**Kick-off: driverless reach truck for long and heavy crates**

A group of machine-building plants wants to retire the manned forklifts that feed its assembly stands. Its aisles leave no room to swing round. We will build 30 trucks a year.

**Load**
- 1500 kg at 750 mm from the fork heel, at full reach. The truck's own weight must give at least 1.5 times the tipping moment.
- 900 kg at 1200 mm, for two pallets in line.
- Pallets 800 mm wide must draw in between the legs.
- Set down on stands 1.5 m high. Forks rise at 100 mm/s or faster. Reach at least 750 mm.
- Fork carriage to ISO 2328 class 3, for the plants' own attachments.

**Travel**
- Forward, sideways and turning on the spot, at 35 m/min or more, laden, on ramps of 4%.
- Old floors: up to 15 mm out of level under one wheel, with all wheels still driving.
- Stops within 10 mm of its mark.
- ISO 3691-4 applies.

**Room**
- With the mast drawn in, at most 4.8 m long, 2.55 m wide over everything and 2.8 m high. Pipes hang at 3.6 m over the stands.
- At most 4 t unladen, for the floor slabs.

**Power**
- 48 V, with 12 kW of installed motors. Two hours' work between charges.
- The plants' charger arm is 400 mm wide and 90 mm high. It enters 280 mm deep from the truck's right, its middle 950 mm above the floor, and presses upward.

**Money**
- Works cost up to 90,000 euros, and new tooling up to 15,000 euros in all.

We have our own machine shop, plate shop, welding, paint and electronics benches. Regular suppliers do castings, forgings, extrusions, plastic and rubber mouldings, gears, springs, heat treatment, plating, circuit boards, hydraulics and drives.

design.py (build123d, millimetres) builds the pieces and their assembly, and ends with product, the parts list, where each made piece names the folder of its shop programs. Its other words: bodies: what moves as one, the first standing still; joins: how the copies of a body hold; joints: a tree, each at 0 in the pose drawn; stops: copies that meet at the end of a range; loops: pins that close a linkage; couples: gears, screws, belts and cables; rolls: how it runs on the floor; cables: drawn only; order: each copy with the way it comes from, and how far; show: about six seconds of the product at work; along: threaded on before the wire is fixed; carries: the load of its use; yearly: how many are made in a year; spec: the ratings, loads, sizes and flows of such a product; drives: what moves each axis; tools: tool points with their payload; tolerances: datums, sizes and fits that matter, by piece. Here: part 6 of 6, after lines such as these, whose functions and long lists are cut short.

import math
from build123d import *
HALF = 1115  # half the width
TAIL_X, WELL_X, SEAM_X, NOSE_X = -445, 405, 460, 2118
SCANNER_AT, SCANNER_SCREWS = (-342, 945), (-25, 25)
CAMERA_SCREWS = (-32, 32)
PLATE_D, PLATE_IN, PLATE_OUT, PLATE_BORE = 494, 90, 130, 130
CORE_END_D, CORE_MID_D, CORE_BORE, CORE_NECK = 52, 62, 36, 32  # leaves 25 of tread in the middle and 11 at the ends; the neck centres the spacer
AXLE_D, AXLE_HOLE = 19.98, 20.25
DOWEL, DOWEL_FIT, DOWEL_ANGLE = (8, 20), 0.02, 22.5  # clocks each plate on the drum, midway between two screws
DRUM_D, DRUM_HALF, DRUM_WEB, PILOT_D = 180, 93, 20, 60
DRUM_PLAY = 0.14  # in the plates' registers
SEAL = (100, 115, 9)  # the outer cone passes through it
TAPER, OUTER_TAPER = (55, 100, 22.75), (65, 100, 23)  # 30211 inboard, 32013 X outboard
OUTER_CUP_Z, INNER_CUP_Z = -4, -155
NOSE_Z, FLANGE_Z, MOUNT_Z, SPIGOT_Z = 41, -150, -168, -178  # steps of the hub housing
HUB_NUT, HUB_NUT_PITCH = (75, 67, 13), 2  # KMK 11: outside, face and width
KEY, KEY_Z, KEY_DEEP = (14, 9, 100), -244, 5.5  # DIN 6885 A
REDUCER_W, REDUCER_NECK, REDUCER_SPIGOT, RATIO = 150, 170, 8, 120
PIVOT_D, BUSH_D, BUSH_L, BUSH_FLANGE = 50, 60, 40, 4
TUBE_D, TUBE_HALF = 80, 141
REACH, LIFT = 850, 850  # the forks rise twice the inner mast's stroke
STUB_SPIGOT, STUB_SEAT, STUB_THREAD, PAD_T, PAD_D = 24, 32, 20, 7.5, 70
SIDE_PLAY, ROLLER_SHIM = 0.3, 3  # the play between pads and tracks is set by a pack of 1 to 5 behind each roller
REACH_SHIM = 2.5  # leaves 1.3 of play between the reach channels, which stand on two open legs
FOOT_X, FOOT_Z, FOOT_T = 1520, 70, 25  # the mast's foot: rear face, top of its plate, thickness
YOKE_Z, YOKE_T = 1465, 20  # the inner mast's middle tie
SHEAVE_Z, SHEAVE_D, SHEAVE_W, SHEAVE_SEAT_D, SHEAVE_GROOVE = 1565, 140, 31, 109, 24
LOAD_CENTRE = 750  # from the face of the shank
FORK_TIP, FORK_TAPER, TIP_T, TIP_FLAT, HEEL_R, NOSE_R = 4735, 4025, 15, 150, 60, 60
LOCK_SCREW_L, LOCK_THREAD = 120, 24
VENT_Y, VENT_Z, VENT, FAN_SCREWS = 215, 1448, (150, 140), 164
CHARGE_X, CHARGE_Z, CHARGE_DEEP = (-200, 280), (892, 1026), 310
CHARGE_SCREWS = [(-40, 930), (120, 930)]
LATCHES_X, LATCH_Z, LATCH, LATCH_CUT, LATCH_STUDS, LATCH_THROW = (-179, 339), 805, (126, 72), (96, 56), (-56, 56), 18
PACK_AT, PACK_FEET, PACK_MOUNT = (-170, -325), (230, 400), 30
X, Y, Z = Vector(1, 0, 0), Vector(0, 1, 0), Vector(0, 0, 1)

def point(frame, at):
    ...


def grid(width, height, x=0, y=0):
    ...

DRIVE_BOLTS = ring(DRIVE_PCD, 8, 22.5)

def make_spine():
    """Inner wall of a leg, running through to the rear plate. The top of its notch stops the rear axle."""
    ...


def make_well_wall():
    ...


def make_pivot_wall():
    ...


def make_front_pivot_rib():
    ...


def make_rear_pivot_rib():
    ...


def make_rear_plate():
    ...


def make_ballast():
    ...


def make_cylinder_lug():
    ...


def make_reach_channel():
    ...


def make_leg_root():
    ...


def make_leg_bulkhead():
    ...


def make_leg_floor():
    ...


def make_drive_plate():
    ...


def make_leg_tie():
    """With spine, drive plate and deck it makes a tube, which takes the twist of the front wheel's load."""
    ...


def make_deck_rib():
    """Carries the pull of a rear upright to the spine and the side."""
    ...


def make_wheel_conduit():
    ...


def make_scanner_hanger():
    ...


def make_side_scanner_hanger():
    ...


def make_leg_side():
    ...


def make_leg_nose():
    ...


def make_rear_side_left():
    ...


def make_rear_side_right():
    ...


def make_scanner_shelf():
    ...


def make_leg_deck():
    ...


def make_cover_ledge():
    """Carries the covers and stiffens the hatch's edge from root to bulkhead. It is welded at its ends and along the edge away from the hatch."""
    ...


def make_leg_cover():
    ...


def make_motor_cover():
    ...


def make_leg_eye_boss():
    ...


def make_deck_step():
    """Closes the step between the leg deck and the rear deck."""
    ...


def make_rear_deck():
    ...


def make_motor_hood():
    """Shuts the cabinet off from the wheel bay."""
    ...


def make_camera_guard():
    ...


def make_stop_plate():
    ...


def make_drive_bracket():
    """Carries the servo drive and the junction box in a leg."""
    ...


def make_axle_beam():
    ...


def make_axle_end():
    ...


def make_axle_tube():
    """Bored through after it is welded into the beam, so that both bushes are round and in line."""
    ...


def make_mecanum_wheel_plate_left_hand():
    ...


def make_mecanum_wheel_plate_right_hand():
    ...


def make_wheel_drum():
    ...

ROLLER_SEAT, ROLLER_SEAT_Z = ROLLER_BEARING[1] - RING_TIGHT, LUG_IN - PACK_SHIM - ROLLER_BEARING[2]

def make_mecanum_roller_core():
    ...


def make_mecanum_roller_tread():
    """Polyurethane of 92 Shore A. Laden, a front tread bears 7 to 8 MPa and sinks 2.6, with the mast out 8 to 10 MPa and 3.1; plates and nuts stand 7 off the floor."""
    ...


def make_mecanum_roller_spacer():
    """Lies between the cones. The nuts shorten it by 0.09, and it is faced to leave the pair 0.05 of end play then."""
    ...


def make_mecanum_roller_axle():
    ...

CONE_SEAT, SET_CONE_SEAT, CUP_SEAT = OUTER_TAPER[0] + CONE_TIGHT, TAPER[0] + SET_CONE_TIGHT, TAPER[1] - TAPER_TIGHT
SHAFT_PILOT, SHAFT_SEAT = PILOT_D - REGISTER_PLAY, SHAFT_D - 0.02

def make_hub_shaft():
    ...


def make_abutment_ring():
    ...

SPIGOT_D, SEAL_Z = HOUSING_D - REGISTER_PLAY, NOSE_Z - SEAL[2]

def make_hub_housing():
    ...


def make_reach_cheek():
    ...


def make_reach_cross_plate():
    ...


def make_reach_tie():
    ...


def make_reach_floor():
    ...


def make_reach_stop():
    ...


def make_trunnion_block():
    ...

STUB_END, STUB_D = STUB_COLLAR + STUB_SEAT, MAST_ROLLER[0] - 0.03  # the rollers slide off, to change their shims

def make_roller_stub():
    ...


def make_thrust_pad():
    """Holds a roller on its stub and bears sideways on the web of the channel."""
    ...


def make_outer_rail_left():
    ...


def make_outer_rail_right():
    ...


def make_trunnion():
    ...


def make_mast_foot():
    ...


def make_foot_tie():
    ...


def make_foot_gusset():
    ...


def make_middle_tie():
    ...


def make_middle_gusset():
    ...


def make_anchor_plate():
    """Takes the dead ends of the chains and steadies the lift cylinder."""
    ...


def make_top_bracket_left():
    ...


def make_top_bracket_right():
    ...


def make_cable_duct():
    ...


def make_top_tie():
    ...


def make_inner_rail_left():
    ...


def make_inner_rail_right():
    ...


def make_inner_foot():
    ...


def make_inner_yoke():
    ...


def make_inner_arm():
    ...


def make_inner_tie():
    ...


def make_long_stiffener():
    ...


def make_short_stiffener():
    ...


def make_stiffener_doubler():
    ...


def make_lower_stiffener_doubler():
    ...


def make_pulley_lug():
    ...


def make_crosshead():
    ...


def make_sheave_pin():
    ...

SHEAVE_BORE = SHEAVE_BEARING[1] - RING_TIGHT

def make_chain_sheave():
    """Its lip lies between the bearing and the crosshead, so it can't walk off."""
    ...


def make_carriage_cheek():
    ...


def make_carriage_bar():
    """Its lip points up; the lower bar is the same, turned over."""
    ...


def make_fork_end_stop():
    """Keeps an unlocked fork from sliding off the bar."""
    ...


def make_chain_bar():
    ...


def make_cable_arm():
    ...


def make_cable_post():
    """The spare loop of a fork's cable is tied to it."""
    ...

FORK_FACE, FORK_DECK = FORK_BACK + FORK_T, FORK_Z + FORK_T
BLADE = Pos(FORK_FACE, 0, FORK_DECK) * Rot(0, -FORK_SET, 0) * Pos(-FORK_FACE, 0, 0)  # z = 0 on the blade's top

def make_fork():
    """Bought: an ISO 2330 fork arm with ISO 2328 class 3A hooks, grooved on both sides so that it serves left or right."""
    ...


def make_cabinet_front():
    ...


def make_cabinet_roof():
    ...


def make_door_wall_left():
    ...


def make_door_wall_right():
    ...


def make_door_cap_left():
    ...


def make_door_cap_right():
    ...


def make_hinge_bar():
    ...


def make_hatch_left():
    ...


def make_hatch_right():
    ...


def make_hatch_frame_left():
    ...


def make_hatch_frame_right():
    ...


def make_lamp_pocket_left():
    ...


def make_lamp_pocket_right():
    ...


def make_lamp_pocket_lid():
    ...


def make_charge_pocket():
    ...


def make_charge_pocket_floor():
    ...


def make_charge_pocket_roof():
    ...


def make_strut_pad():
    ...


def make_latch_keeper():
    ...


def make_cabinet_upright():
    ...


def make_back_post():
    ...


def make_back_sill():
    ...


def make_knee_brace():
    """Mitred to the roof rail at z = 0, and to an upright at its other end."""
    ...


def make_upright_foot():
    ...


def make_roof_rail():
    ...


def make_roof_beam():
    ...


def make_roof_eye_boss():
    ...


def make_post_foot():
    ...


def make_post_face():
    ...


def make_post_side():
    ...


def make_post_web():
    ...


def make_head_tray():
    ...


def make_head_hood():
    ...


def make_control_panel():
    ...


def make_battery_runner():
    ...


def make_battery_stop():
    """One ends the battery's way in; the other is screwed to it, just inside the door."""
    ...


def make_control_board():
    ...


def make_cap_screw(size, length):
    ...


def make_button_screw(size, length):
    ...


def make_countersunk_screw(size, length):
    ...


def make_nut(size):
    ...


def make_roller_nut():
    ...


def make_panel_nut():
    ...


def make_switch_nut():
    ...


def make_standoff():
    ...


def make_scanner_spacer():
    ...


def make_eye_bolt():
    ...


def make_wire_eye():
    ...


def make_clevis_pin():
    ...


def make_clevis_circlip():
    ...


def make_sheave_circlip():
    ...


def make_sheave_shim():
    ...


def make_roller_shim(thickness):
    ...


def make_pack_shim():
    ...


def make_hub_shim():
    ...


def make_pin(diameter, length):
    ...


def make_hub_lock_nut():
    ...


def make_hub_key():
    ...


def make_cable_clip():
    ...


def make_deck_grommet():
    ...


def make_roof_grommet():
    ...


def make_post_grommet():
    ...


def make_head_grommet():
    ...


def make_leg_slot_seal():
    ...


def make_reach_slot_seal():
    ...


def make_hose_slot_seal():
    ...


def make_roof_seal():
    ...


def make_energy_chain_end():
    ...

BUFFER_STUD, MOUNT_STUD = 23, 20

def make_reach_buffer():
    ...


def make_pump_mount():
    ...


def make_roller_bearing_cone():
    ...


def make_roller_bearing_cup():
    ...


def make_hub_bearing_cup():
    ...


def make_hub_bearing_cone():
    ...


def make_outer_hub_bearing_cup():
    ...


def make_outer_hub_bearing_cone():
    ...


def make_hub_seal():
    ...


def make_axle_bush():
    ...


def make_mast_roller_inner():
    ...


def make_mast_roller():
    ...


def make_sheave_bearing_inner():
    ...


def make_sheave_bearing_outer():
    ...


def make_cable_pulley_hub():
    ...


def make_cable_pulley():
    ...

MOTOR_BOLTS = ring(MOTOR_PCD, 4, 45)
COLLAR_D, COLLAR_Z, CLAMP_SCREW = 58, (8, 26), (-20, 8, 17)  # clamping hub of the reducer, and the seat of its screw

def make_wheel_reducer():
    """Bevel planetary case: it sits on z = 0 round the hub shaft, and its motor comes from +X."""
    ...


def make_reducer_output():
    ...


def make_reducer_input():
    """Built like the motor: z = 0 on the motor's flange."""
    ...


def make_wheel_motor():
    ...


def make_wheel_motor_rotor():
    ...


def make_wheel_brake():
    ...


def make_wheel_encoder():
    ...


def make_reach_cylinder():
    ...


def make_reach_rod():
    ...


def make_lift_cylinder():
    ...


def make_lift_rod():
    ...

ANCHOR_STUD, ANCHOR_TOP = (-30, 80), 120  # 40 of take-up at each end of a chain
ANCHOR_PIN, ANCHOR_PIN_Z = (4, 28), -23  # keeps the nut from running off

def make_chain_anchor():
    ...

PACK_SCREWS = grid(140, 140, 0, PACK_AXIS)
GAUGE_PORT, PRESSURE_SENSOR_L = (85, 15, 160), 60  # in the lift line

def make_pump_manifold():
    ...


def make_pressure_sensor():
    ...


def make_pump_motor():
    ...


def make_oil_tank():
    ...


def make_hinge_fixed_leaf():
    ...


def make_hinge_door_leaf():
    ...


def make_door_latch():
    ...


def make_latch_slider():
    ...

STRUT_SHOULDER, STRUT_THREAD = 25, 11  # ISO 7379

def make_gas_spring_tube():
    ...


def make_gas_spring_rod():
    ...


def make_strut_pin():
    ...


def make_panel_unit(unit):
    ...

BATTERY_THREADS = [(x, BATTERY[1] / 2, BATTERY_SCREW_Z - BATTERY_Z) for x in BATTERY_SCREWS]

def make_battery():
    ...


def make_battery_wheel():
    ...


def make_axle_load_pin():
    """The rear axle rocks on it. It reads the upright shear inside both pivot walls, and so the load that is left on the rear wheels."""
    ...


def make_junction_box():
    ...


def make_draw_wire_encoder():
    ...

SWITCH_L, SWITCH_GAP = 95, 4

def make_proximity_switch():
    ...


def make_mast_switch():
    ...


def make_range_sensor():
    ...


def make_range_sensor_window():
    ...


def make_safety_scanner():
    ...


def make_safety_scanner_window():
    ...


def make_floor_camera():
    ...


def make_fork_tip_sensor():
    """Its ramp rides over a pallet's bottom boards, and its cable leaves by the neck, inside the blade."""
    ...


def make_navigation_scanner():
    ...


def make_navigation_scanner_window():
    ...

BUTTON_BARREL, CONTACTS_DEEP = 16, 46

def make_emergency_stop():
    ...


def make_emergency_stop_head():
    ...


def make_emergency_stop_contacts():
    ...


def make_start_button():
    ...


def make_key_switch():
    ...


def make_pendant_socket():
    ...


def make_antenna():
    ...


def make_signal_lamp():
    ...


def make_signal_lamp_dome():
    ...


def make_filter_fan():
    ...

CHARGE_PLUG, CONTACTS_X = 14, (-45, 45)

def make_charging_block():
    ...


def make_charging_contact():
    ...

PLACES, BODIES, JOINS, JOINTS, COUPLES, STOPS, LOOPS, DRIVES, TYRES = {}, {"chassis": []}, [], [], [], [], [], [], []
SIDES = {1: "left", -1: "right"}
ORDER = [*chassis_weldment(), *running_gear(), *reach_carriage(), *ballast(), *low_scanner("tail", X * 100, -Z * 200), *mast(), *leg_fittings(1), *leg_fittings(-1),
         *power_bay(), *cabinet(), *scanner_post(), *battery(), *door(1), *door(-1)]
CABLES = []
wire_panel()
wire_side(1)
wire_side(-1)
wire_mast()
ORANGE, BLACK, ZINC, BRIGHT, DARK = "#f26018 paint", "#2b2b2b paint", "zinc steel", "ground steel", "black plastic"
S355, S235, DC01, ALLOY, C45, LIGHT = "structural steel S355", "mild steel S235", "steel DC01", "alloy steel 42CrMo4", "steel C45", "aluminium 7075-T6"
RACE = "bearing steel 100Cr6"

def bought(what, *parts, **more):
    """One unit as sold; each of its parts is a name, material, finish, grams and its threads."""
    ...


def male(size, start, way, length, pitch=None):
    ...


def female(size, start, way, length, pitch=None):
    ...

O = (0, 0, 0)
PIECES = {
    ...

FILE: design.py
    **bought("eye screw M6 for a draw wire", ("Wire eye", "stainless steel 304", "steel", 8, male(6, O, -Z, 10))),
    **bought("clevis pin 24 x 68, hardened, with a circlip groove", ("Clevis pin", C45, ZINC, 290)),
    **bought("shaft circlip DIN 471 24 x 1.2", ("Clevis circlip", "spring steel", "blackened steel", 2), flexible=True),
    **bought("shaft circlip DIN 471 35 x 1.5", ("Sheave circlip", "spring steel", "blackened steel", 4), flexible=True),
    **bought("support washer DIN 988 35 x 45 x 2.5", ("Sheave shim", "spring steel", "steel", 12)),
    **bought("pack of shims DIN 988 55 x 68, 3 thick, made up from 1 to 5", ("Roller shim 3", "spring steel", "steel", 30)),
    **bought("pack of shims DIN 988 55 x 68, 2.5 thick, made up from 1 to 5", ("Roller shim 2.5", "spring steel", "steel", 25)),
    **bought("laminated shim 13.5 x 44 x 3, peeled to size", ("Hub shim", "stainless steel 304", "steel", 32)),
    **bought("shaft nut KMK 11 with built-in lock, M55 x 2", ("Hub lock nut", C45, "steel", 190, female(TAPER[0], O, -Z, HUB_NUT[2], HUB_NUT_PITCH))),
    **bought("parallel key DIN 6885 A 14 x 9 x 100", ("Hub key", C45, "steel", 96)),
    **bought("P-clip for a 5 mm cable", ("Cable clip", "stainless steel 304", "steel", 5)),
    **bought("cable grommet for a 20 mm hole in 8 mm plate", ("Deck grommet", "rubber", "black rubber", 5)),
    **bought("cable grommet for a 32 mm hole in 12 mm plate", ("Roof grommet", "rubber", "black rubber", 16)),
    **bought("cable grommet for a 30 mm hole in 3 mm sheet", ("Post grommet", "rubber", "black rubber", 7)),
    **bought("cable grommet for a 30 mm hole in 5 mm plate", ("Head grommet", "rubber", "black rubber", 8)),
    **bought("split cable entry 30 x 124 for six cables", ("Leg slot seal", "rubber", "black rubber", 55)),
    **bought("split cable entry 26 x 50 for a hose and two cables", ("Reach slot seal", "rubber", "black rubber", 18)),
    **bought("split cable entry 26 x 50 for two hoses", ("Hose slot seal", "rubber", "black rubber", 18)),
    **bought("self-adhesive sealing strip 6 x 6, EPDM", ("Roof seal", "rubber EPDM", "black rubber", 20)),
    **bought("end bracket for an energy chain 54 x 35, with strain relief", ("Energy chain end", "PA6", DARK, 90)),
    **bought("rubber buffer 40 x 40, stud M8 x 23", ("Reach buffer", "rubber", "black rubber", 85, male(8, O, -Z, BUFFER_STUD))),
    **bought("rubber mount 30 x 30, studs M8 x 20", ("Pump mount", "rubber", "black rubber", 55, male(8, O, -Z, MOUNT_STUD), male(8, (0, 0, PACK_MOUNT), Z, MOUNT_STUD))),
    **bought("taper roller bearing 32004 X with sealing ring, 20 x 42 x 15", ("Roller bearing cup", RACE, BRIGHT, 37), ("Roller bearing cone", RACE, BRIGHT, 63)),
    **bought("double-row angular contact ball bearing 3207-2RS, 35 x 72 x 27", ("Sheave bearing inner", RACE, BRIGHT, 170), ("Sheave bearing outer", RACE, BRIGHT, 270)),
    **bought("taper roller bearing 30211, 55 x 100 x 22.75", ("Hub bearing cup", RACE, BRIGHT, 231), ("Hub bearing cone", RACE, BRIGHT, 469)),
    **bought("taper roller bearing 32013 X, 65 x 100 x 23", ("Outer hub bearing cup", RACE, BRIGHT, 195), ("Outer hub bearing cone", RACE, BRIGHT, 435)),
    **bought("mast roller bearing 55 x 137.4 x 32, sealed", ("Mast roller inner", RACE, BRIGHT, 1000), ("Mast roller", RACE, BRIGHT, 1800)),
    **bought("rotary shaft seal 100 x 115 x 9, type A, nbr", ("Hub seal", "rubber NBR", "black rubber", 40)),
    **bought("flanged bronze bush 50 E7 x 60 r6 x 44 with graphite plugs", ("Axle bush", "phosphor bronze", "bronze", 370)),
    **bought("cable pulley 52 with ball bearing", ("Cable pulley hub", "steel", ZINC, 20), ("Cable pulley", "PA6", DARK, 25)),
    **bought("bevel planetary reducer 120:1, 1400 N m, hollow shaft 45",
             ("Wheel reducer", "cast iron", "dark grey paint", 21000, *[female(12, (x, y, 0), -Z, 26) for x, y in DRIVE_BOLTS],
              *[female(8, (REDUCER_NECK, y, z - REDUCER_W / 2), -X, 16) for y, z in MOTOR_BOLTS]),
             ("Reducer output", ALLOY, "steel", 2600), ("Reducer input", ALLOY, "steel", 1300, female(6, (CLAMP_SCREW[0], -1, CLAMP_SCREW[2]), -Y, 17))),
    **bought("servo motor 48 V 2000 W, 3000 rpm, 6.4 N m (peak 13), with 24 V power-off brake 8 N m and sine-cosine safety encoder",
             ("Wheel motor", "aluminium", BLACK, 6200), ("Wheel motor rotor", "steel", "steel", 2800),
             ("Wheel brake", "steel", BLACK, 1600), ("Wheel encoder", "aluminium", BLACK, 300)),
    **bought("hydraulic cylinder 50/30 x 850 with lock valve, eye ends, 180 bar", ("Reach cylinder", "steel", BLACK, 9500),
             ("Reach rod", "steel, hard chromed", "chrome", 6200)),
    **bought("hydraulic lift cylinder 63/45 x 850 with burst valve, 210 bar", ("Lift cylinder", "steel", BLACK, 17000, female(12, (0, 0, FOOT_Z), Z, 26)),
             ("Lift rod", "steel, hard chromed", "chrome", 13500, male(24, (0, 0, YOKE_Z + 10), Z, YOKE_T + 24))),
    **bought("anchor M16 for leaf chain LH1044", ("Chain anchor", ALLOY, "blackened steel", 330, male(16, (0, 0, ANCHOR_STUD[0]), Z, ANCHOR_STUD[1] - ANCHOR_STUD[0]))),
    **bought("hydraulic power pack 48 V 4 kW, 12 L/min, with relief valves (lift 175 bar, reach 60 bar), check, lowering and reach valves 24 V, and hand lowering valve",
             ("Pump manifold", "aluminium", "aluminium", 9000, *[female(8, (x, end * 50, z), Y * -end, 16) for end in (-1, 1) for x, z in PACK_SCREWS],
              female(12, GAUGE_PORT, -X, 14, 1.5)),
             ("Pump motor", "steel", BLACK, 15000), ("Oil tank", "HDPE", "white plastic", 8000)),
    **bought("two-channel pressure sensor 250 bar, 24 V, M12 x 1.5", ("Pressure sensor", "stainless steel 304", "steel", 110, male(12, O, -Z, 12, 1.5))),
    **bought("two-channel load pin 50 e8 x 320 with flange, 30 kN, 0.5 %, 300 % overload, 24 V", ("Axle load pin", "stainless steel 420", BRIGHT, 5400)),
    **bought("butt hinge 60 x 60, stainless", ("Hinge fixed leaf", "stainless steel 304", "stainless steel", 120),
             ("Hinge door leaf", "stainless steel 304", "stainless steel", 50)),
    **bought("flush slam latch 126 x 72 with its spring", ("Door latch", "zinc", "white paint", 260, *[male(5, (x, 0, 0), -Z, 10) for x in LATCH_STUDS]),
             ("Latch slider", "zinc", "white paint", 90)),
    **bought("gas spring with eyes 10/22, stroke 300, 430 N, with end lock", ("Gas spring tube", S235, BLACK, 270), ("Gas spring rod", C45, "chrome", 236)),
    **bought("shoulder screw ISO 7379 8 x 25, M6, with thread lock", ("Strut pin", ALLOY, "blackened steel", 17, male(6, O, -Z, STRUT_THREAD))),
    **bought("lithium iron phosphate battery 48 V 200 Ah with management, shunt, CAN, warning contact, thermistors and isolator, in a case on four wheels",
             ("Battery", "steel", "dark grey paint", 99600, *[female(8, at, -Y, 16) for at in BATTERY_THREADS]), ("Battery wheel", "PA6", "white plastic", 100)),
    **bought("servo drive 48 V 50 A, 100 A peak, with 24 V logic supply, brake output, safe torque off and safely limited speed",
             ("Servo drive", "aluminium", "aluminium", 1600)),
    **bought("pump motor controller 48 V 150 A with 24 V logic supply", ("Pump controller", "aluminium", "aluminium", 1700)),
    **bought("fuse holder 80 V with a 250 A main fuse and a 25 A control fuse", ("Main fuse", "PA6", DARK, 200)),
    **bought("contactor 48 V 250 A with mirror contact, coil 24 V", ("Main contactor", "PA6", DARK, 700)),
    **bought("precharge relay 48 V with 22 ohm 50 W resistor and fuse, coil 24 V", ("Precharge unit", "aluminium", "aluminium", 250)),
    **bought("two-pole contactor 80 V 150 A with 125 A fuse, coil 24 V", ("Charge contactor", "PA6", DARK, 700)),
    **bought("fused power distributor 48 V 250 A, six ways", ("Power distributor", "PA6", DARK, 1100)),
    **bought("DC converter 48 V to 24 V 30 A with fused outputs and key input", ("Converter", "aluminium", "aluminium", 1100)),
    **bought("navigation computer 24 V 40 W with CAN and wireless link", ("Navigation computer", "aluminium", BLACK, 1500)),
    **bought("two-channel safety controller 24 V with CAN", ("Safety controller", "PC", "yellow plastic", 800)),
    **bought("buzzer 24 V 1 W", ("Buzzer", "ABS", DARK, 50)),
    **bought("sensor junction box, twelve M12 sockets", ("Junction box", "PA6", DARK, 220)),
    **bought("draw-wire encoder 1250 mm, 24 V, CANopen", ("Draw-wire encoder", "aluminium", BLACK, 350)),
    **bought("inductive proximity switch M18, 24 V", ("Proximity switch", "brass", "nickel", 90, male(18, O, Z, SWITCH_L - 8, 1))),
    **bought("two-channel photoelectric mast switch 24 V, range 100 mm", ("Mast switch", "PA6", DARK, 300)),
    **bought("laser range sensor 24 V, 3 m", ("Range sensor", "ABS", DARK, 90), ("Range sensor window", "PC", "white plastic", 5)),
    **bought("safety laser scanner 24 V, 270 degrees, 5 m", ("Safety scanner", "aluminium", "yellow paint", 400,
            *[female(5, (0, y, 0), Z, 10) for y in SCANNER_SCREWS]), ("Safety scanner window", "PC", DARK, 100)),
    **bought("floor code camera 24 V", ("Floor camera", "aluminium", BLACK, 250, *[female(5, (x, 0, 0), Z, 12) for x in CAMERA_SCREWS])),
    **bought("photoelectric fork tip sensor 24 V", ("Fork tip sensor", "zinc", BLACK, 60)),
    **bought("navigation laser scanner 24 V 10 W, 360 degrees", ("Navigation scanner", "aluminium", "#d81e1e paint", 900),
             ("Navigation scanner window", "PC", "#d81e1e plastic", 200)),
    **bought("mushroom stop button 22 mm on a 64 mm yellow plate, twist release, 2 NC",
             ("Emergency stop", "PA6", "yellow plastic", 25, male(22, O, -Z, BUTTON_BARREL, 1.5)),
             ("Emergency stop head", "PA6", "#d81e1e plastic", 15), ("Emergency stop contacts", "PA6", DARK, 25)),
    **bought("start push button 22 mm, 1 NO", ("Start button", "stainless steel 304", "grey steel", 35, male(22, O, -Z, BUTTON_BARREL, 1.5))),
    **bought("one-piece keylock switch M22 with M12 plug, off and on", ("Key switch", "zinc", "chrome", 70, male(22, O, -Z, BUTTON_BARREL, 1.5))),
    **bought("one-piece keylock switch M22 with M12 plug, three positions, two channels", ("Mode selector", "zinc", "chrome", 80, male(22, O, -Z, BUTTON_BARREL, 1.5))),
    **bought("panel socket 22 mm, 12 poles, with screw cap", ("Pendant socket", "brass", "nickel", 60, male(22, O, -Z, BUTTON_BARREL, 1.5))),
    **bought("dome antenna 2.4 and 5 GHz, 50 mm, with M22 stud and coaxial lead", ("Antenna", "ABS", DARK, 70, male(22, O, -Z, BUTTON_BARREL, 1.5))),
    **bought("LED signal lamp 24 V 3 W", ("Signal lamp", "PC", "white plastic", 50, male(22, O, -Z, BUTTON_BARREL, 1.5)),
             ("Signal lamp dome", "PC", "#4cf02c plastic", 30)),
    **bought("filter fan 24 V 8 W", ("Filter fan", "ABS", "#c24a12 plastic", 600, *[female(4, (x, y, 0), Z, 12) for x, y in grid(FAN_SCREWS, FAN_SCREWS)])),
    **bought("charging contact block 60 V 100 A with pilot contact",
             ("Charging block", "PA6", DARK, 400, *[female(6, (x - sum(CHARGE_X) / 2, 0, 0), -Z, 14) for x, _ in CHARGE_SCREWS],
              *[female(10, (x, 0, -18), Z, 14) for x in CONTACTS_X]),
             ("Charging contact", "copper", "copper", 130, male(10, (0, 0, -18), Z, 12))),
}


def limits(*seats, shoulders=()):
    """For a round piece; each seat is its diameter, its z, its ISO 286 field and its roughness; each shoulder a diameter on it, its z and its band."""
    return {"general": "ISO 2768-mK", "features": [*[{"at": [0, diameter / 2, z], "size": size, "ra": ra} for diameter, z, size, ra in seats],
                                                   *[{"at": [0, diameter / 2, z], "place": band} for diameter, z, band in shoulders]]}


def copies(name, piece):
    return [place * piece for place in PLACES[name]]


if __name__ == "__main__":
    assembly = Compound(children=[
        *copies("Well wall", make_well_wall()),  # Well wall
        *copies("Rear plate", make_rear_plate()),  # Rear plate
        *copies("Pivot wall", make_pivot_wall()),  # Pivot wall
        *copies("Cylinder lug", make_cylinder_lug()),  # Cylinder lug
        *copies("Rear deck", make_rear_deck()),  # Rear deck
        *copies("Front pivot rib", make_front_pivot_rib()),  # Front pivot rib
        *copies("Rear pivot rib", make_rear_pivot_rib()),  # Rear pivot rib
        *copies("Spine", make_spine()),  # Spine
        *copies("Reach channel", make_reach_channel()),  # Reach channel
        *copies("Leg root", make_leg_root()),  # Leg root
        *copies("Leg bulkhead", make_leg_bulkhead()),  # Leg bulkhead
        *copies("Leg floor", make_leg_floor()),  # Leg floor
        *copies("Drive plate", make_drive_plate()),  # Drive plate
        *copies("Leg side", make_leg_side()),  # Leg side
        *copies("Leg nose", make_leg_nose()),  # Leg nose
        *copies("Rear side left", make_rear_side_left()),  # Rear side left
        *copies("Scanner shelf", make_scanner_shelf()),  # Scanner shelf
        *copies("Leg deck", make_leg_deck()),  # Leg deck
        *copies("Cover ledge", make_cover_ledge()),  # Cover ledge
        *copies("Leg eye boss", make_leg_eye_boss()),  # Leg eye boss
        *copies("Deck step", make_deck_step()),  # Deck step
        *copies("Camera guard", make_camera_guard()),  # Camera guard
        *copies("Leg tie", make_leg_tie()),  # Leg tie
        *copies("Deck rib", make_deck_rib()),  # Deck rib
        *copies("Wheel conduit", make_wheel_conduit()),  # Wheel conduit
        *copies("Scanner hanger", make_scanner_hanger()),  # Scanner hanger
        *copies("Side scanner hanger", make_side_scanner_hanger()),  # Side scanner hanger
        *copies("Rear side right", make_rear_side_right()),  # Rear side right
        *copies("Axle beam", make_axle_beam()),  # Axle beam
        *copies("Axle tube", make_axle_tube()),  # Axle tube
        *copies("Axle end", make_axle_end()),  # Axle end
        *copies("Axle bush", make_axle_bush()),  # Axle bush
        *copies("Hub housing", make_hub_housing()),  # Hub housing
        *copies("Hub shaft", make_hub_shaft()),  # Hub shaft
        *copies("Hub bearing cup", make_hub_bearing_cup()),  # Hub bearing cup
        *copies("Hub bearing cone", make_hub_bearing_cone()),  # Hub bearing cone
        *copies("Outer hub bearing cup", make_outer_hub_bearing_cup()),  # Outer hub bearing cup
        *copies("Outer hub bearing cone", make_outer_hub_bearing_cone()),  # Outer hub bearing cone
        *copies("Abutment ring", make_abutment_ring()),  # Abutment ring
        *copies("Hub seal", make_hub_seal()),  # Hub seal
        *copies("Hub lock nut", make_hub_lock_nut()),  # Hub lock nut
        *copies("Hub key", make_hub_key()),  # Hub key
        *copies("Hub shim", make_hub_shim()),  # Hub shim
        *copies("Wheel reducer", make_wheel_reducer()),  # Wheel reducer
        *copies("Reducer output", make_reducer_output()),  # Reducer output

        *copies("Reducer input", make_reducer_input()),  # Reducer input
        *copies("Cap screw M6x20", make_cap_screw(6, 20)),  # Cap screw M6x20
        *copies("Cap screw M12x65, thread lock", make_cap_screw(12, 65)),  # Cap screw M12x65, thread lock
        *copies("Cap screw M12x30, thread lock", make_cap_screw(12, 30)),  # Cap screw M12x30, thread lock
        *copies("Wheel motor", make_wheel_motor()),  # Wheel motor
        *copies("Wheel motor rotor", make_wheel_motor_rotor()),  # Wheel motor rotor
        *copies("Wheel brake", make_wheel_brake()),  # Wheel brake
        *copies("Wheel encoder", make_wheel_encoder()),  # Wheel encoder
        *copies("Cap screw M8x20, thread lock", make_cap_screw(8, 20)),  # Cap screw M8x20, thread lock
        *copies("Wheel drum", make_wheel_drum()),  # Wheel drum
        *copies("Dowel pin 8x20", make_pin(*DOWEL)),  # Dowel pin 8x20
        *copies("Mecanum wheel plate right hand", make_mecanum_wheel_plate_right_hand()),  # Mecanum wheel plate right hand
        *copies("Cap screw M10x45, thread lock", make_cap_screw(10, 45)),  # Cap screw M10x45, thread lock
        *copies("Mecanum roller core", make_mecanum_roller_core()),  # Mecanum roller core
        *copies("Mecanum roller tread", make_mecanum_roller_tread()),  # Mecanum roller tread
        *copies("Mecanum roller axle", make_mecanum_roller_axle()),  # Mecanum roller axle
        *copies("Mecanum roller spacer", make_mecanum_roller_spacer()),  # Mecanum roller spacer
        *copies("Roller bearing cup", make_roller_bearing_cup()),  # Roller bearing cup
        *copies("Roller bearing cone", make_roller_bearing_cone()),  # Roller bearing cone
        *copies("Pack shim", make_pack_shim()),  # Pack shim
        *copies("Roller nut M16, thread lock", make_roller_nut()),  # Roller nut M16, thread lock
        *copies("Wheel bolt M12x35, thread lock", make_cap_screw(12, 35)),  # Wheel bolt M12x35, thread lock
        *copies("Mecanum wheel plate left hand", make_mecanum_wheel_plate_left_hand()),  # Mecanum wheel plate left hand
        *copies("Axle load pin", make_axle_load_pin()),  # Axle load pin
        *copies("Reach cheek", make_reach_cheek()),  # Reach cheek
        *copies("Reach cross plate", make_reach_cross_plate()),  # Reach cross plate
        *copies("Reach floor", make_reach_floor()),  # Reach floor
        *copies("Reach tie", make_reach_tie()),  # Reach tie
        *copies("Roller stub", make_roller_stub()),  # Roller stub
        *copies("Mast roller inner", make_mast_roller_inner()),  # Mast roller inner
        *copies("Mast roller", make_mast_roller()),  # Mast roller
        *copies("Roller shim 3", make_roller_shim(ROLLER_SHIM)),  # Roller shim 3
        *copies("Roller shim 2.5", make_roller_shim(REACH_SHIM)),  # Roller shim 2.5
        *copies("Thrust pad", make_thrust_pad()),  # Thrust pad
        *copies("Countersunk screw M10x25, thread lock", make_countersunk_screw(10, 25)),  # Countersunk screw M10x25, thread lock
        *copies("Reach cylinder", make_reach_cylinder()),  # Reach cylinder
        *copies("Reach rod", make_reach_rod()),  # Reach rod
        *copies("Reach buffer", make_reach_buffer()),  # Reach buffer
        *copies("Draw-wire encoder", make_draw_wire_encoder()),  # Draw-wire encoder
        *copies("Cap screw M5x10", make_cap_screw(5, 10)),  # Cap screw M5x10
        *copies("Clevis pin", make_clevis_pin()),  # Clevis pin
        *copies("Clevis circlip", make_clevis_circlip()),  # Clevis circlip
        *copies("Deck grommet", make_deck_grommet()),  # Deck grommet
        *copies("Reach slot seal", make_reach_slot_seal()),  # Reach slot seal
        *copies("Leg slot seal", make_leg_slot_seal()),  # Leg slot seal
        *copies("Hose slot seal", make_hose_slot_seal()),  # Hose slot seal
        *copies("Energy chain end", make_energy_chain_end()),  # Energy chain end
        *copies("Proximity switch", make_proximity_switch()),  # Proximity switch
        *copies("Switch nut", make_switch_nut()),  # Switch nut
        *copies("Junction box", make_junction_box()),  # Junction box
        *copies("Wire eye", make_wire_eye()),  # Wire eye
        *copies("Reach stop", make_reach_stop()),  # Reach stop
        *copies("Cap screw M12x60, thread lock", make_cap_screw(12, 60)),  # Cap screw M12x60, thread lock
        *copies("Ballast", make_ballast()),  # Ballast
        *copies("Countersunk screw M12x40, thread lock", make_countersunk_screw(12, 40)),  # Countersunk screw M12x40, thread lock
        *copies("Mast foot", make_mast_foot()),  # Mast foot
        *copies("Foot tie", make_foot_tie()),  # Foot tie
        *copies("Middle tie", make_middle_tie()),  # Middle tie
        *copies("Top tie", make_top_tie()),  # Top tie
        *copies("Outer rail left", make_outer_rail_left()),  # Outer rail left
        *copies("Foot gusset", make_foot_gusset()),  # Foot gusset
        *copies("Middle gusset", make_middle_gusset()),  # Middle gusset
        *copies("Top bracket left", make_top_bracket_left()),  # Top bracket left
        *copies("Trunnion", make_trunnion()),  # Trunnion
        *copies("Outer rail right", make_outer_rail_right()),  # Outer rail right
        *copies("Top bracket right", make_top_bracket_right()),  # Top bracket right
        *copies("Cable duct", make_cable_duct()),  # Cable duct
        *copies("Inner foot", make_inner_foot()),  # Inner foot
        *copies("Inner yoke", make_inner_yoke()),  # Inner yoke
        *copies("Inner tie", make_inner_tie()),  # Inner tie
        *copies("Inner rail left", make_inner_rail_left()),  # Inner rail left
        *copies("Inner arm", make_inner_arm()),  # Inner arm
        *copies("Long stiffener", make_long_stiffener()),  # Long stiffener
        *copies("Short stiffener", make_short_stiffener()),  # Short stiffener
        *copies("Pulley lug", make_pulley_lug()),  # Pulley lug
        *copies("Stiffener doubler", make_stiffener_doubler()),  # Stiffener doubler
        *copies("Lower stiffener doubler", make_lower_stiffener_doubler()),  # Lower stiffener doubler
        *copies("Inner rail right", make_inner_rail_right()),  # Inner rail right
        *copies("Lift cylinder", make_lift_cylinder()),  # Lift cylinder
        *copies("Lift rod", make_lift_rod()),  # Lift rod
        *copies("Crosshead", make_crosshead()),  # Crosshead
        *copies("Carriage cheek", make_carriage_cheek()),  # Carriage cheek
        *copies("Carriage bar", make_carriage_bar()),  # Carriage bar
        *copies("Chain bar", make_chain_bar()),  # Chain bar
        *copies("Cable arm", make_cable_arm()),  # Cable arm
        *copies("Cable post", make_cable_post()),  # Cable post
        *copies("Fork", make_fork()),  # Fork
        *copies("Fork end stop", make_fork_end_stop()),  # Fork end stop
        *copies("Fork lock screw M12x120, thread lock", make_cap_screw(12, LOCK_SCREW_L)),  # Fork lock screw M12x120, thread lock
        *copies("Fork tip sensor", make_fork_tip_sensor()),  # Fork tip sensor
        *copies("Button screw M4x16, thread lock", make_button_screw(4, 16)),  # Button screw M4x16, thread lock
        *copies("Chain anchor", make_chain_anchor()),  # Chain anchor
        *copies("Anchor pin", make_pin(*ANCHOR_PIN)),  # Anchor pin
        *copies("Nut M16", make_nut(16)),  # Nut M16
        *copies("Cap screw M16x20, thread lock", make_cap_screw(16, 20)),  # Cap screw M16x20, thread lock
        *copies("Sheave pin", make_sheave_pin()),  # Sheave pin
        *copies("Chain sheave", make_chain_sheave()),  # Chain sheave
        *copies("Sheave bearing outer", make_sheave_bearing_outer()),  # Sheave bearing outer
        *copies("Sheave bearing inner", make_sheave_bearing_inner()),  # Sheave bearing inner
        *copies("Sheave circlip", make_sheave_circlip()),  # Sheave circlip
        *copies("Sheave shim", make_sheave_shim()),  # Sheave shim
        *copies("Cable pulley hub", make_cable_pulley_hub()),  # Cable pulley hub
        *copies("Cable pulley", make_cable_pulley()),  # Cable pulley
        *copies("Cap screw M6x30, thread lock", make_cap_screw(6, 30)),  # Cap screw M6x30, thread lock
        *copies("Cable clip", make_cable_clip()),  # Cable clip
        *copies("Cap screw M5x12", make_cap_screw(5, 12)),  # Cap screw M5x12
        *copies("Trunnion block", make_trunnion_block()),  # Trunnion block
        *copies("Anchor plate", make_anchor_plate()),  # Anchor plate
        *copies("Mast switch", make_mast_switch()),  # Mast switch
        *copies("Cap screw M12x110, thread lock", make_cap_screw(12, 110)),  # Cap screw M12x110, thread lock
        *copies("Drive bracket", make_drive_bracket()),  # Drive bracket
        *copies("Servo drive", make_panel_unit("Servo drive")),  # Servo drive
        *copies("Button screw M6x12, thread lock", make_button_screw(6, 12)),  # Button screw M6x12, thread lock
        *copies("Floor camera", make_floor_camera()),  # Floor camera
        *copies("Safety scanner", make_safety_scanner()),  # Safety scanner
        *copies("Safety scanner window", make_safety_scanner_window()),  # Safety scanner window
        *copies("Range sensor", make_range_sensor()),  # Range sensor
        *copies("Range sensor window", make_range_sensor_window()),  # Range sensor window
        *copies("Button screw M4x10", make_button_screw(4, 10)),  # Button screw M4x10
        *copies("Stop plate", make_stop_plate()),  # Stop plate
        *copies("Emergency stop", make_emergency_stop()),  # Emergency stop
        *copies("Emergency stop head", make_emergency_stop_head()),  # Emergency stop head
        *copies("Panel nut", make_panel_nut()),  # Panel nut
        *copies("Emergency stop contacts", make_emergency_stop_contacts()),  # Emergency stop contacts
        *copies("Button screw M4x10, thread lock", make_button_screw(4, 10)),  # Button screw M4x10, thread lock
        *copies("Leg cover", make_leg_cover()),  # Leg cover
        *copies("Motor cover", make_motor_cover()),  # Motor cover
        *copies("Cover screw M6x12", make_countersunk_screw(6, 12)),  # Cover screw M6x12
        *copies("Eye bolt", make_eye_bolt()),  # Eye bolt
        *copies("Control panel", make_control_panel()),  # Control panel
        *copies("Pump controller", make_panel_unit("Pump controller")),  # Pump controller
        *copies("Main fuse", make_panel_unit("Main fuse")),  # Main fuse
        *copies("Main contactor", make_panel_unit("Main contactor")),  # Main contactor
        *copies("Precharge unit", make_panel_unit("Precharge unit")),  # Precharge unit
        *copies("Charge contactor", make_panel_unit("Charge contactor")),  # Charge contactor
        *copies("Power distributor", make_panel_unit("Power distributor")),  # Power distributor
        *copies("Converter", make_panel_unit("Converter")),  # Converter
        *copies("Navigation computer", make_panel_unit("Navigation computer")),  # Navigation computer
        *copies("Safety controller", make_panel_unit("Safety controller")),  # Safety controller
        *copies("Buzzer", make_panel_unit("Buzzer")),  # Buzzer
        *copies("Standoff", make_standoff()),  # Standoff
        *copies("Control board", make_control_board()),  # Control board
        *copies("Cap screw M3x6", make_cap_screw(3, 6)),  # Cap screw M3x6
        *copies("Pump manifold", make_pump_manifold()),  # Pump manifold
        *copies("Pump motor", make_pump_motor()),  # Pump motor
        *copies("Oil tank", make_oil_tank()),  # Oil tank
        *copies("Pressure sensor", make_pressure_sensor()),  # Pressure sensor
        *copies("Motor hood", make_motor_hood()),  # Motor hood
        *copies("Battery runner", make_battery_runner()),  # Battery runner
        *copies("Cap screw M8x16, thread lock", make_cap_screw(8, 16)),  # Cap screw M8x16, thread lock
        *copies("Pump mount", make_pump_mount()),  # Pump mount
        *copies("Nut M8, thread lock", make_nut(8)),  # Nut M8, thread lock
        *copies("Battery", make_battery()),  # Battery
        *copies("Battery wheel", make_battery_wheel()),  # Battery wheel
        *copies("Battery stop", make_battery_stop()),  # Battery stop
        *copies("Latch keeper", make_latch_keeper()),  # Latch keeper
        *copies("Cabinet roof", make_cabinet_roof()),  # Cabinet roof
        *copies("Cabinet front", make_cabinet_front()),  # Cabinet front
        *copies("Roof beam", make_roof_beam()),  # Roof beam
        *copies("Strut pad", make_strut_pad()),  # Strut pad
        *copies("Roof rail", make_roof_rail()),  # Roof rail
        *copies("Roof eye boss", make_roof_eye_boss()),  # Roof eye boss
        *copies("Cabinet upright", make_cabinet_upright()),  # Cabinet upright
        *copies("Upright foot", make_upright_foot()),  # Upright foot
        *copies("Knee brace", make_knee_brace()),  # Knee brace
        *copies("Back post", make_back_post()),  # Back post
        *copies("Back sill", make_back_sill()),  # Back sill
        *copies("Key switch", make_key_switch()),  # Key switch
        *copies("Mode selector", make_key_switch()),  # Mode selector
        *copies("Pendant socket", make_pendant_socket()),  # Pendant socket
        *copies("Antenna", make_antenna()),  # Antenna
        *copies("Roof seal", make_roof_seal()),  # Roof seal
        *copies("Cap screw M12x40", make_cap_screw(12, 40)),  # Cap screw M12x40
        *copies("Nut M12, thread lock", make_nut(12)),  # Nut M12, thread lock
        *copies("Button screw M8x16", make_button_screw(8, 16)),  # Button screw M8x16
        *copies("Filter fan", make_filter_fan()),  # Filter fan
        *copies("Post foot", make_post_foot()),  # Post foot
        *copies("Head tray", make_head_tray()),  # Head tray
        *copies("Post face", make_post_face()),  # Post face
        *copies("Post web", make_post_web()),  # Post web
        *copies("Post side", make_post_side()),  # Post side
        *copies("Post grommet", make_post_grommet()),  # Post grommet
        *copies("Head grommet", make_head_grommet()),  # Head grommet
        *copies("Scanner spacer", make_scanner_spacer()),  # Scanner spacer
        *copies("Navigation scanner", make_navigation_scanner()),  # Navigation scanner
        *copies("Navigation scanner window", make_navigation_scanner_window()),  # Navigation scanner window
        *copies("Cap screw M5x50", make_cap_screw(5, 50)),  # Cap screw M5x50
        *copies("Head hood", make_head_hood()),  # Head hood
        *copies("Button screw M4x8, thread lock", make_button_screw(4, 8)),  # Button screw M4x8, thread lock
        *copies("Cap screw M8x30", make_cap_screw(8, 30)),  # Cap screw M8x30
        *copies("Roof grommet", make_roof_grommet()),  # Roof grommet
        *copies("Door wall left", make_door_wall_left()),  # Door wall left
        *copies("Door cap left", make_door_cap_left()),  # Door cap left
        *copies("Hinge bar", make_hinge_bar()),  # Hinge bar
        *copies("Hatch frame left", make_hatch_frame_left()),  # Hatch frame left
        *copies("Lamp pocket left", make_lamp_pocket_left()),  # Lamp pocket left
        *copies("Lamp pocket lid", make_lamp_pocket_lid()),  # Lamp pocket lid
        *copies("Signal lamp", make_signal_lamp()),  # Signal lamp
        *copies("Signal lamp dome", make_signal_lamp_dome()),  # Signal lamp dome
        *copies("Door latch", make_door_latch()),  # Door latch
        *copies("Latch slider", make_latch_slider()),  # Latch slider
        *copies("Nut M5", make_nut(5)),  # Nut M5
        *copies("Gas spring tube", make_gas_spring_tube()),  # Gas spring tube
        *copies("Gas spring rod", make_gas_spring_rod()),  # Gas spring rod
        *copies("Strut pin", make_strut_pin()),  # Strut pin
        *copies("Hinge fixed leaf", make_hinge_fixed_leaf()),  # Hinge fixed leaf
        *copies("Hinge door leaf", make_hinge_door_leaf()),  # Hinge door leaf
        *copies("Hatch left", make_hatch_left()),  # Hatch left
        *copies("Hatch screw M4x8, thread lock", make_button_screw(4, 8)),  # Hatch screw M4x8, thread lock
        *copies("Door wall right", make_door_wall_right()),  # Door wall right
        *copies("Door cap right", make_door_cap_right()),  # Door cap right
        *copies("Hatch frame right", make_hatch_frame_right()),  # Hatch frame right
        *copies("Lamp pocket right", make_lamp_pocket_right()),  # Lamp pocket right
        *copies("Charge pocket floor", make_charge_pocket_floor()),  # Charge pocket floor
        *copies("Charge pocket", make_charge_pocket()),  # Charge pocket
        *copies("Charge pocket roof", make_charge_pocket_roof()),  # Charge pocket roof
        *copies("Charging block", make_charging_block()),  # Charging block
        *copies("Charging contact", make_charging_contact()),  # Charging contact
        *copies("Start button", make_start_button()),  # Start button
        *copies("Hatch right", make_hatch_right()),  # Hatch right
    ])

product = {
    "name": "Reach forklift AGV on Mecanum wheels",
    "yearly": 30,
    "pieces": PIECES,
    "bodies": BODIES,
    "joins": JOINS,
    "joints": JOINTS,
    "stops": STOPS,
    "loops": LOOPS,
    "couples": COUPLES,
    "drives": DRIVES,
    "rolls": {"along": [1, 0, 0], "wheels": TYRES},
    # with the load lifted or the mast out, the safety controller allows only creep speed
    "tools": [{"on": "Fork-1", "at": list(point(BLADE, (FORK_FACE + LOAD_CENTRE, 0, 0))), "payload_kg": 1500}],  # both forks carry it
    "carries": [{"on": ["Fork-1", "Fork-2"], "newtons": 14715}],
    "cables": CABLES,
    "order": ORDER,
    "tolerances": {  # the seats of bearings, bushes and seals, and the spigots; each js or JS size is drawn in the middle of its field, each H or h size at its nominal end
        "Hub shaft": limits((CONE_SEAT, OUTER_CUP_Z + 10, "js6", 0.8), (SET_CONE_SEAT, INNER_CUP_Z - 10, "js6", 0.8), (SEAL[0], NOSE_Z - 5, "h8", 0.4),
                            (SHAFT_SEAT, KEY_Z, "js7", 0.8), (SHAFT_PILOT, DRUM_HALF - DRUM_WEB / 2, "js8", 1.6)),
        "Hub housing": limits((CUP_SEAT, OUTER_CUP_Z + 10, "JS7", 1.6), (CUP_SEAT, INNER_CUP_Z - 10, "JS7", 1.6), (SEAL[1], NOSE_Z - 5, "H8", 1.6),
                              (SPIGOT_D, MOUNT_Z - 5, "js8", 1.6)),
        "Wheel drum": limits((PILOT_D, DRUM_HALF - DRUM_WEB / 2, "H8", 1.6), (DRUM_D - DRUM_PLAY, 0, "js8", 1.6),
                             shoulders=[(DRUM_D - 6, end * DRUM_HALF, 0.05) for end in (-1, 1)]),
        **{f"Mecanum wheel plate {hand} hand": limits((DRUM_D, (PLATE_IN + DRUM_HALF) / 2, "H8", 1.6)) for hand in SIDES.values()},
        "Mecanum roller core": limits(*[(ROLLER_SEAT, end * (ROLLER_SEAT_Z + 6), "JS7", 1.6) for end in (-1, 1)],
                                      shoulders=[(CORE_BORE + 3, end * ROLLER_SEAT_Z, 0.05) for end in (-1, 1)]),
        "Mecanum roller axle": limits((AXLE_D, 0, "js7", 1.6)),
        "Roller stub": limits((STUB_D, STUB_END - STUB_SEAT / 2, "js8", 1.6)),
        "Axle tube": limits(*[(BUSH_D, end * (TUBE_HALF - BUSH_L / 2), "H7", 1.6) for end in (-1, 1)]),
        "Chain sheave": limits((SHEAVE_BORE, SHEAVE_W / 2, "JS7", 1.6)),
    },
    "show": [
        {"move": {"roll": 500}, "seconds": 1.3},
        {"move": {"lift": 350}, "seconds": 0.9},
        {"move": {"reach": -REACH}, "seconds": 1.3},
        {"move": {"roll": 0, "lift": LIFT}, "seconds": 1.7},
        {"move": {"reach": 0}, "seconds": 1.3},
    ],
    "spec": {"size": [FORK_TIP - TAIL_X, 2 * HALF, 2505], "grams": 3200000, "volts": 48, "watts": 12000},
}
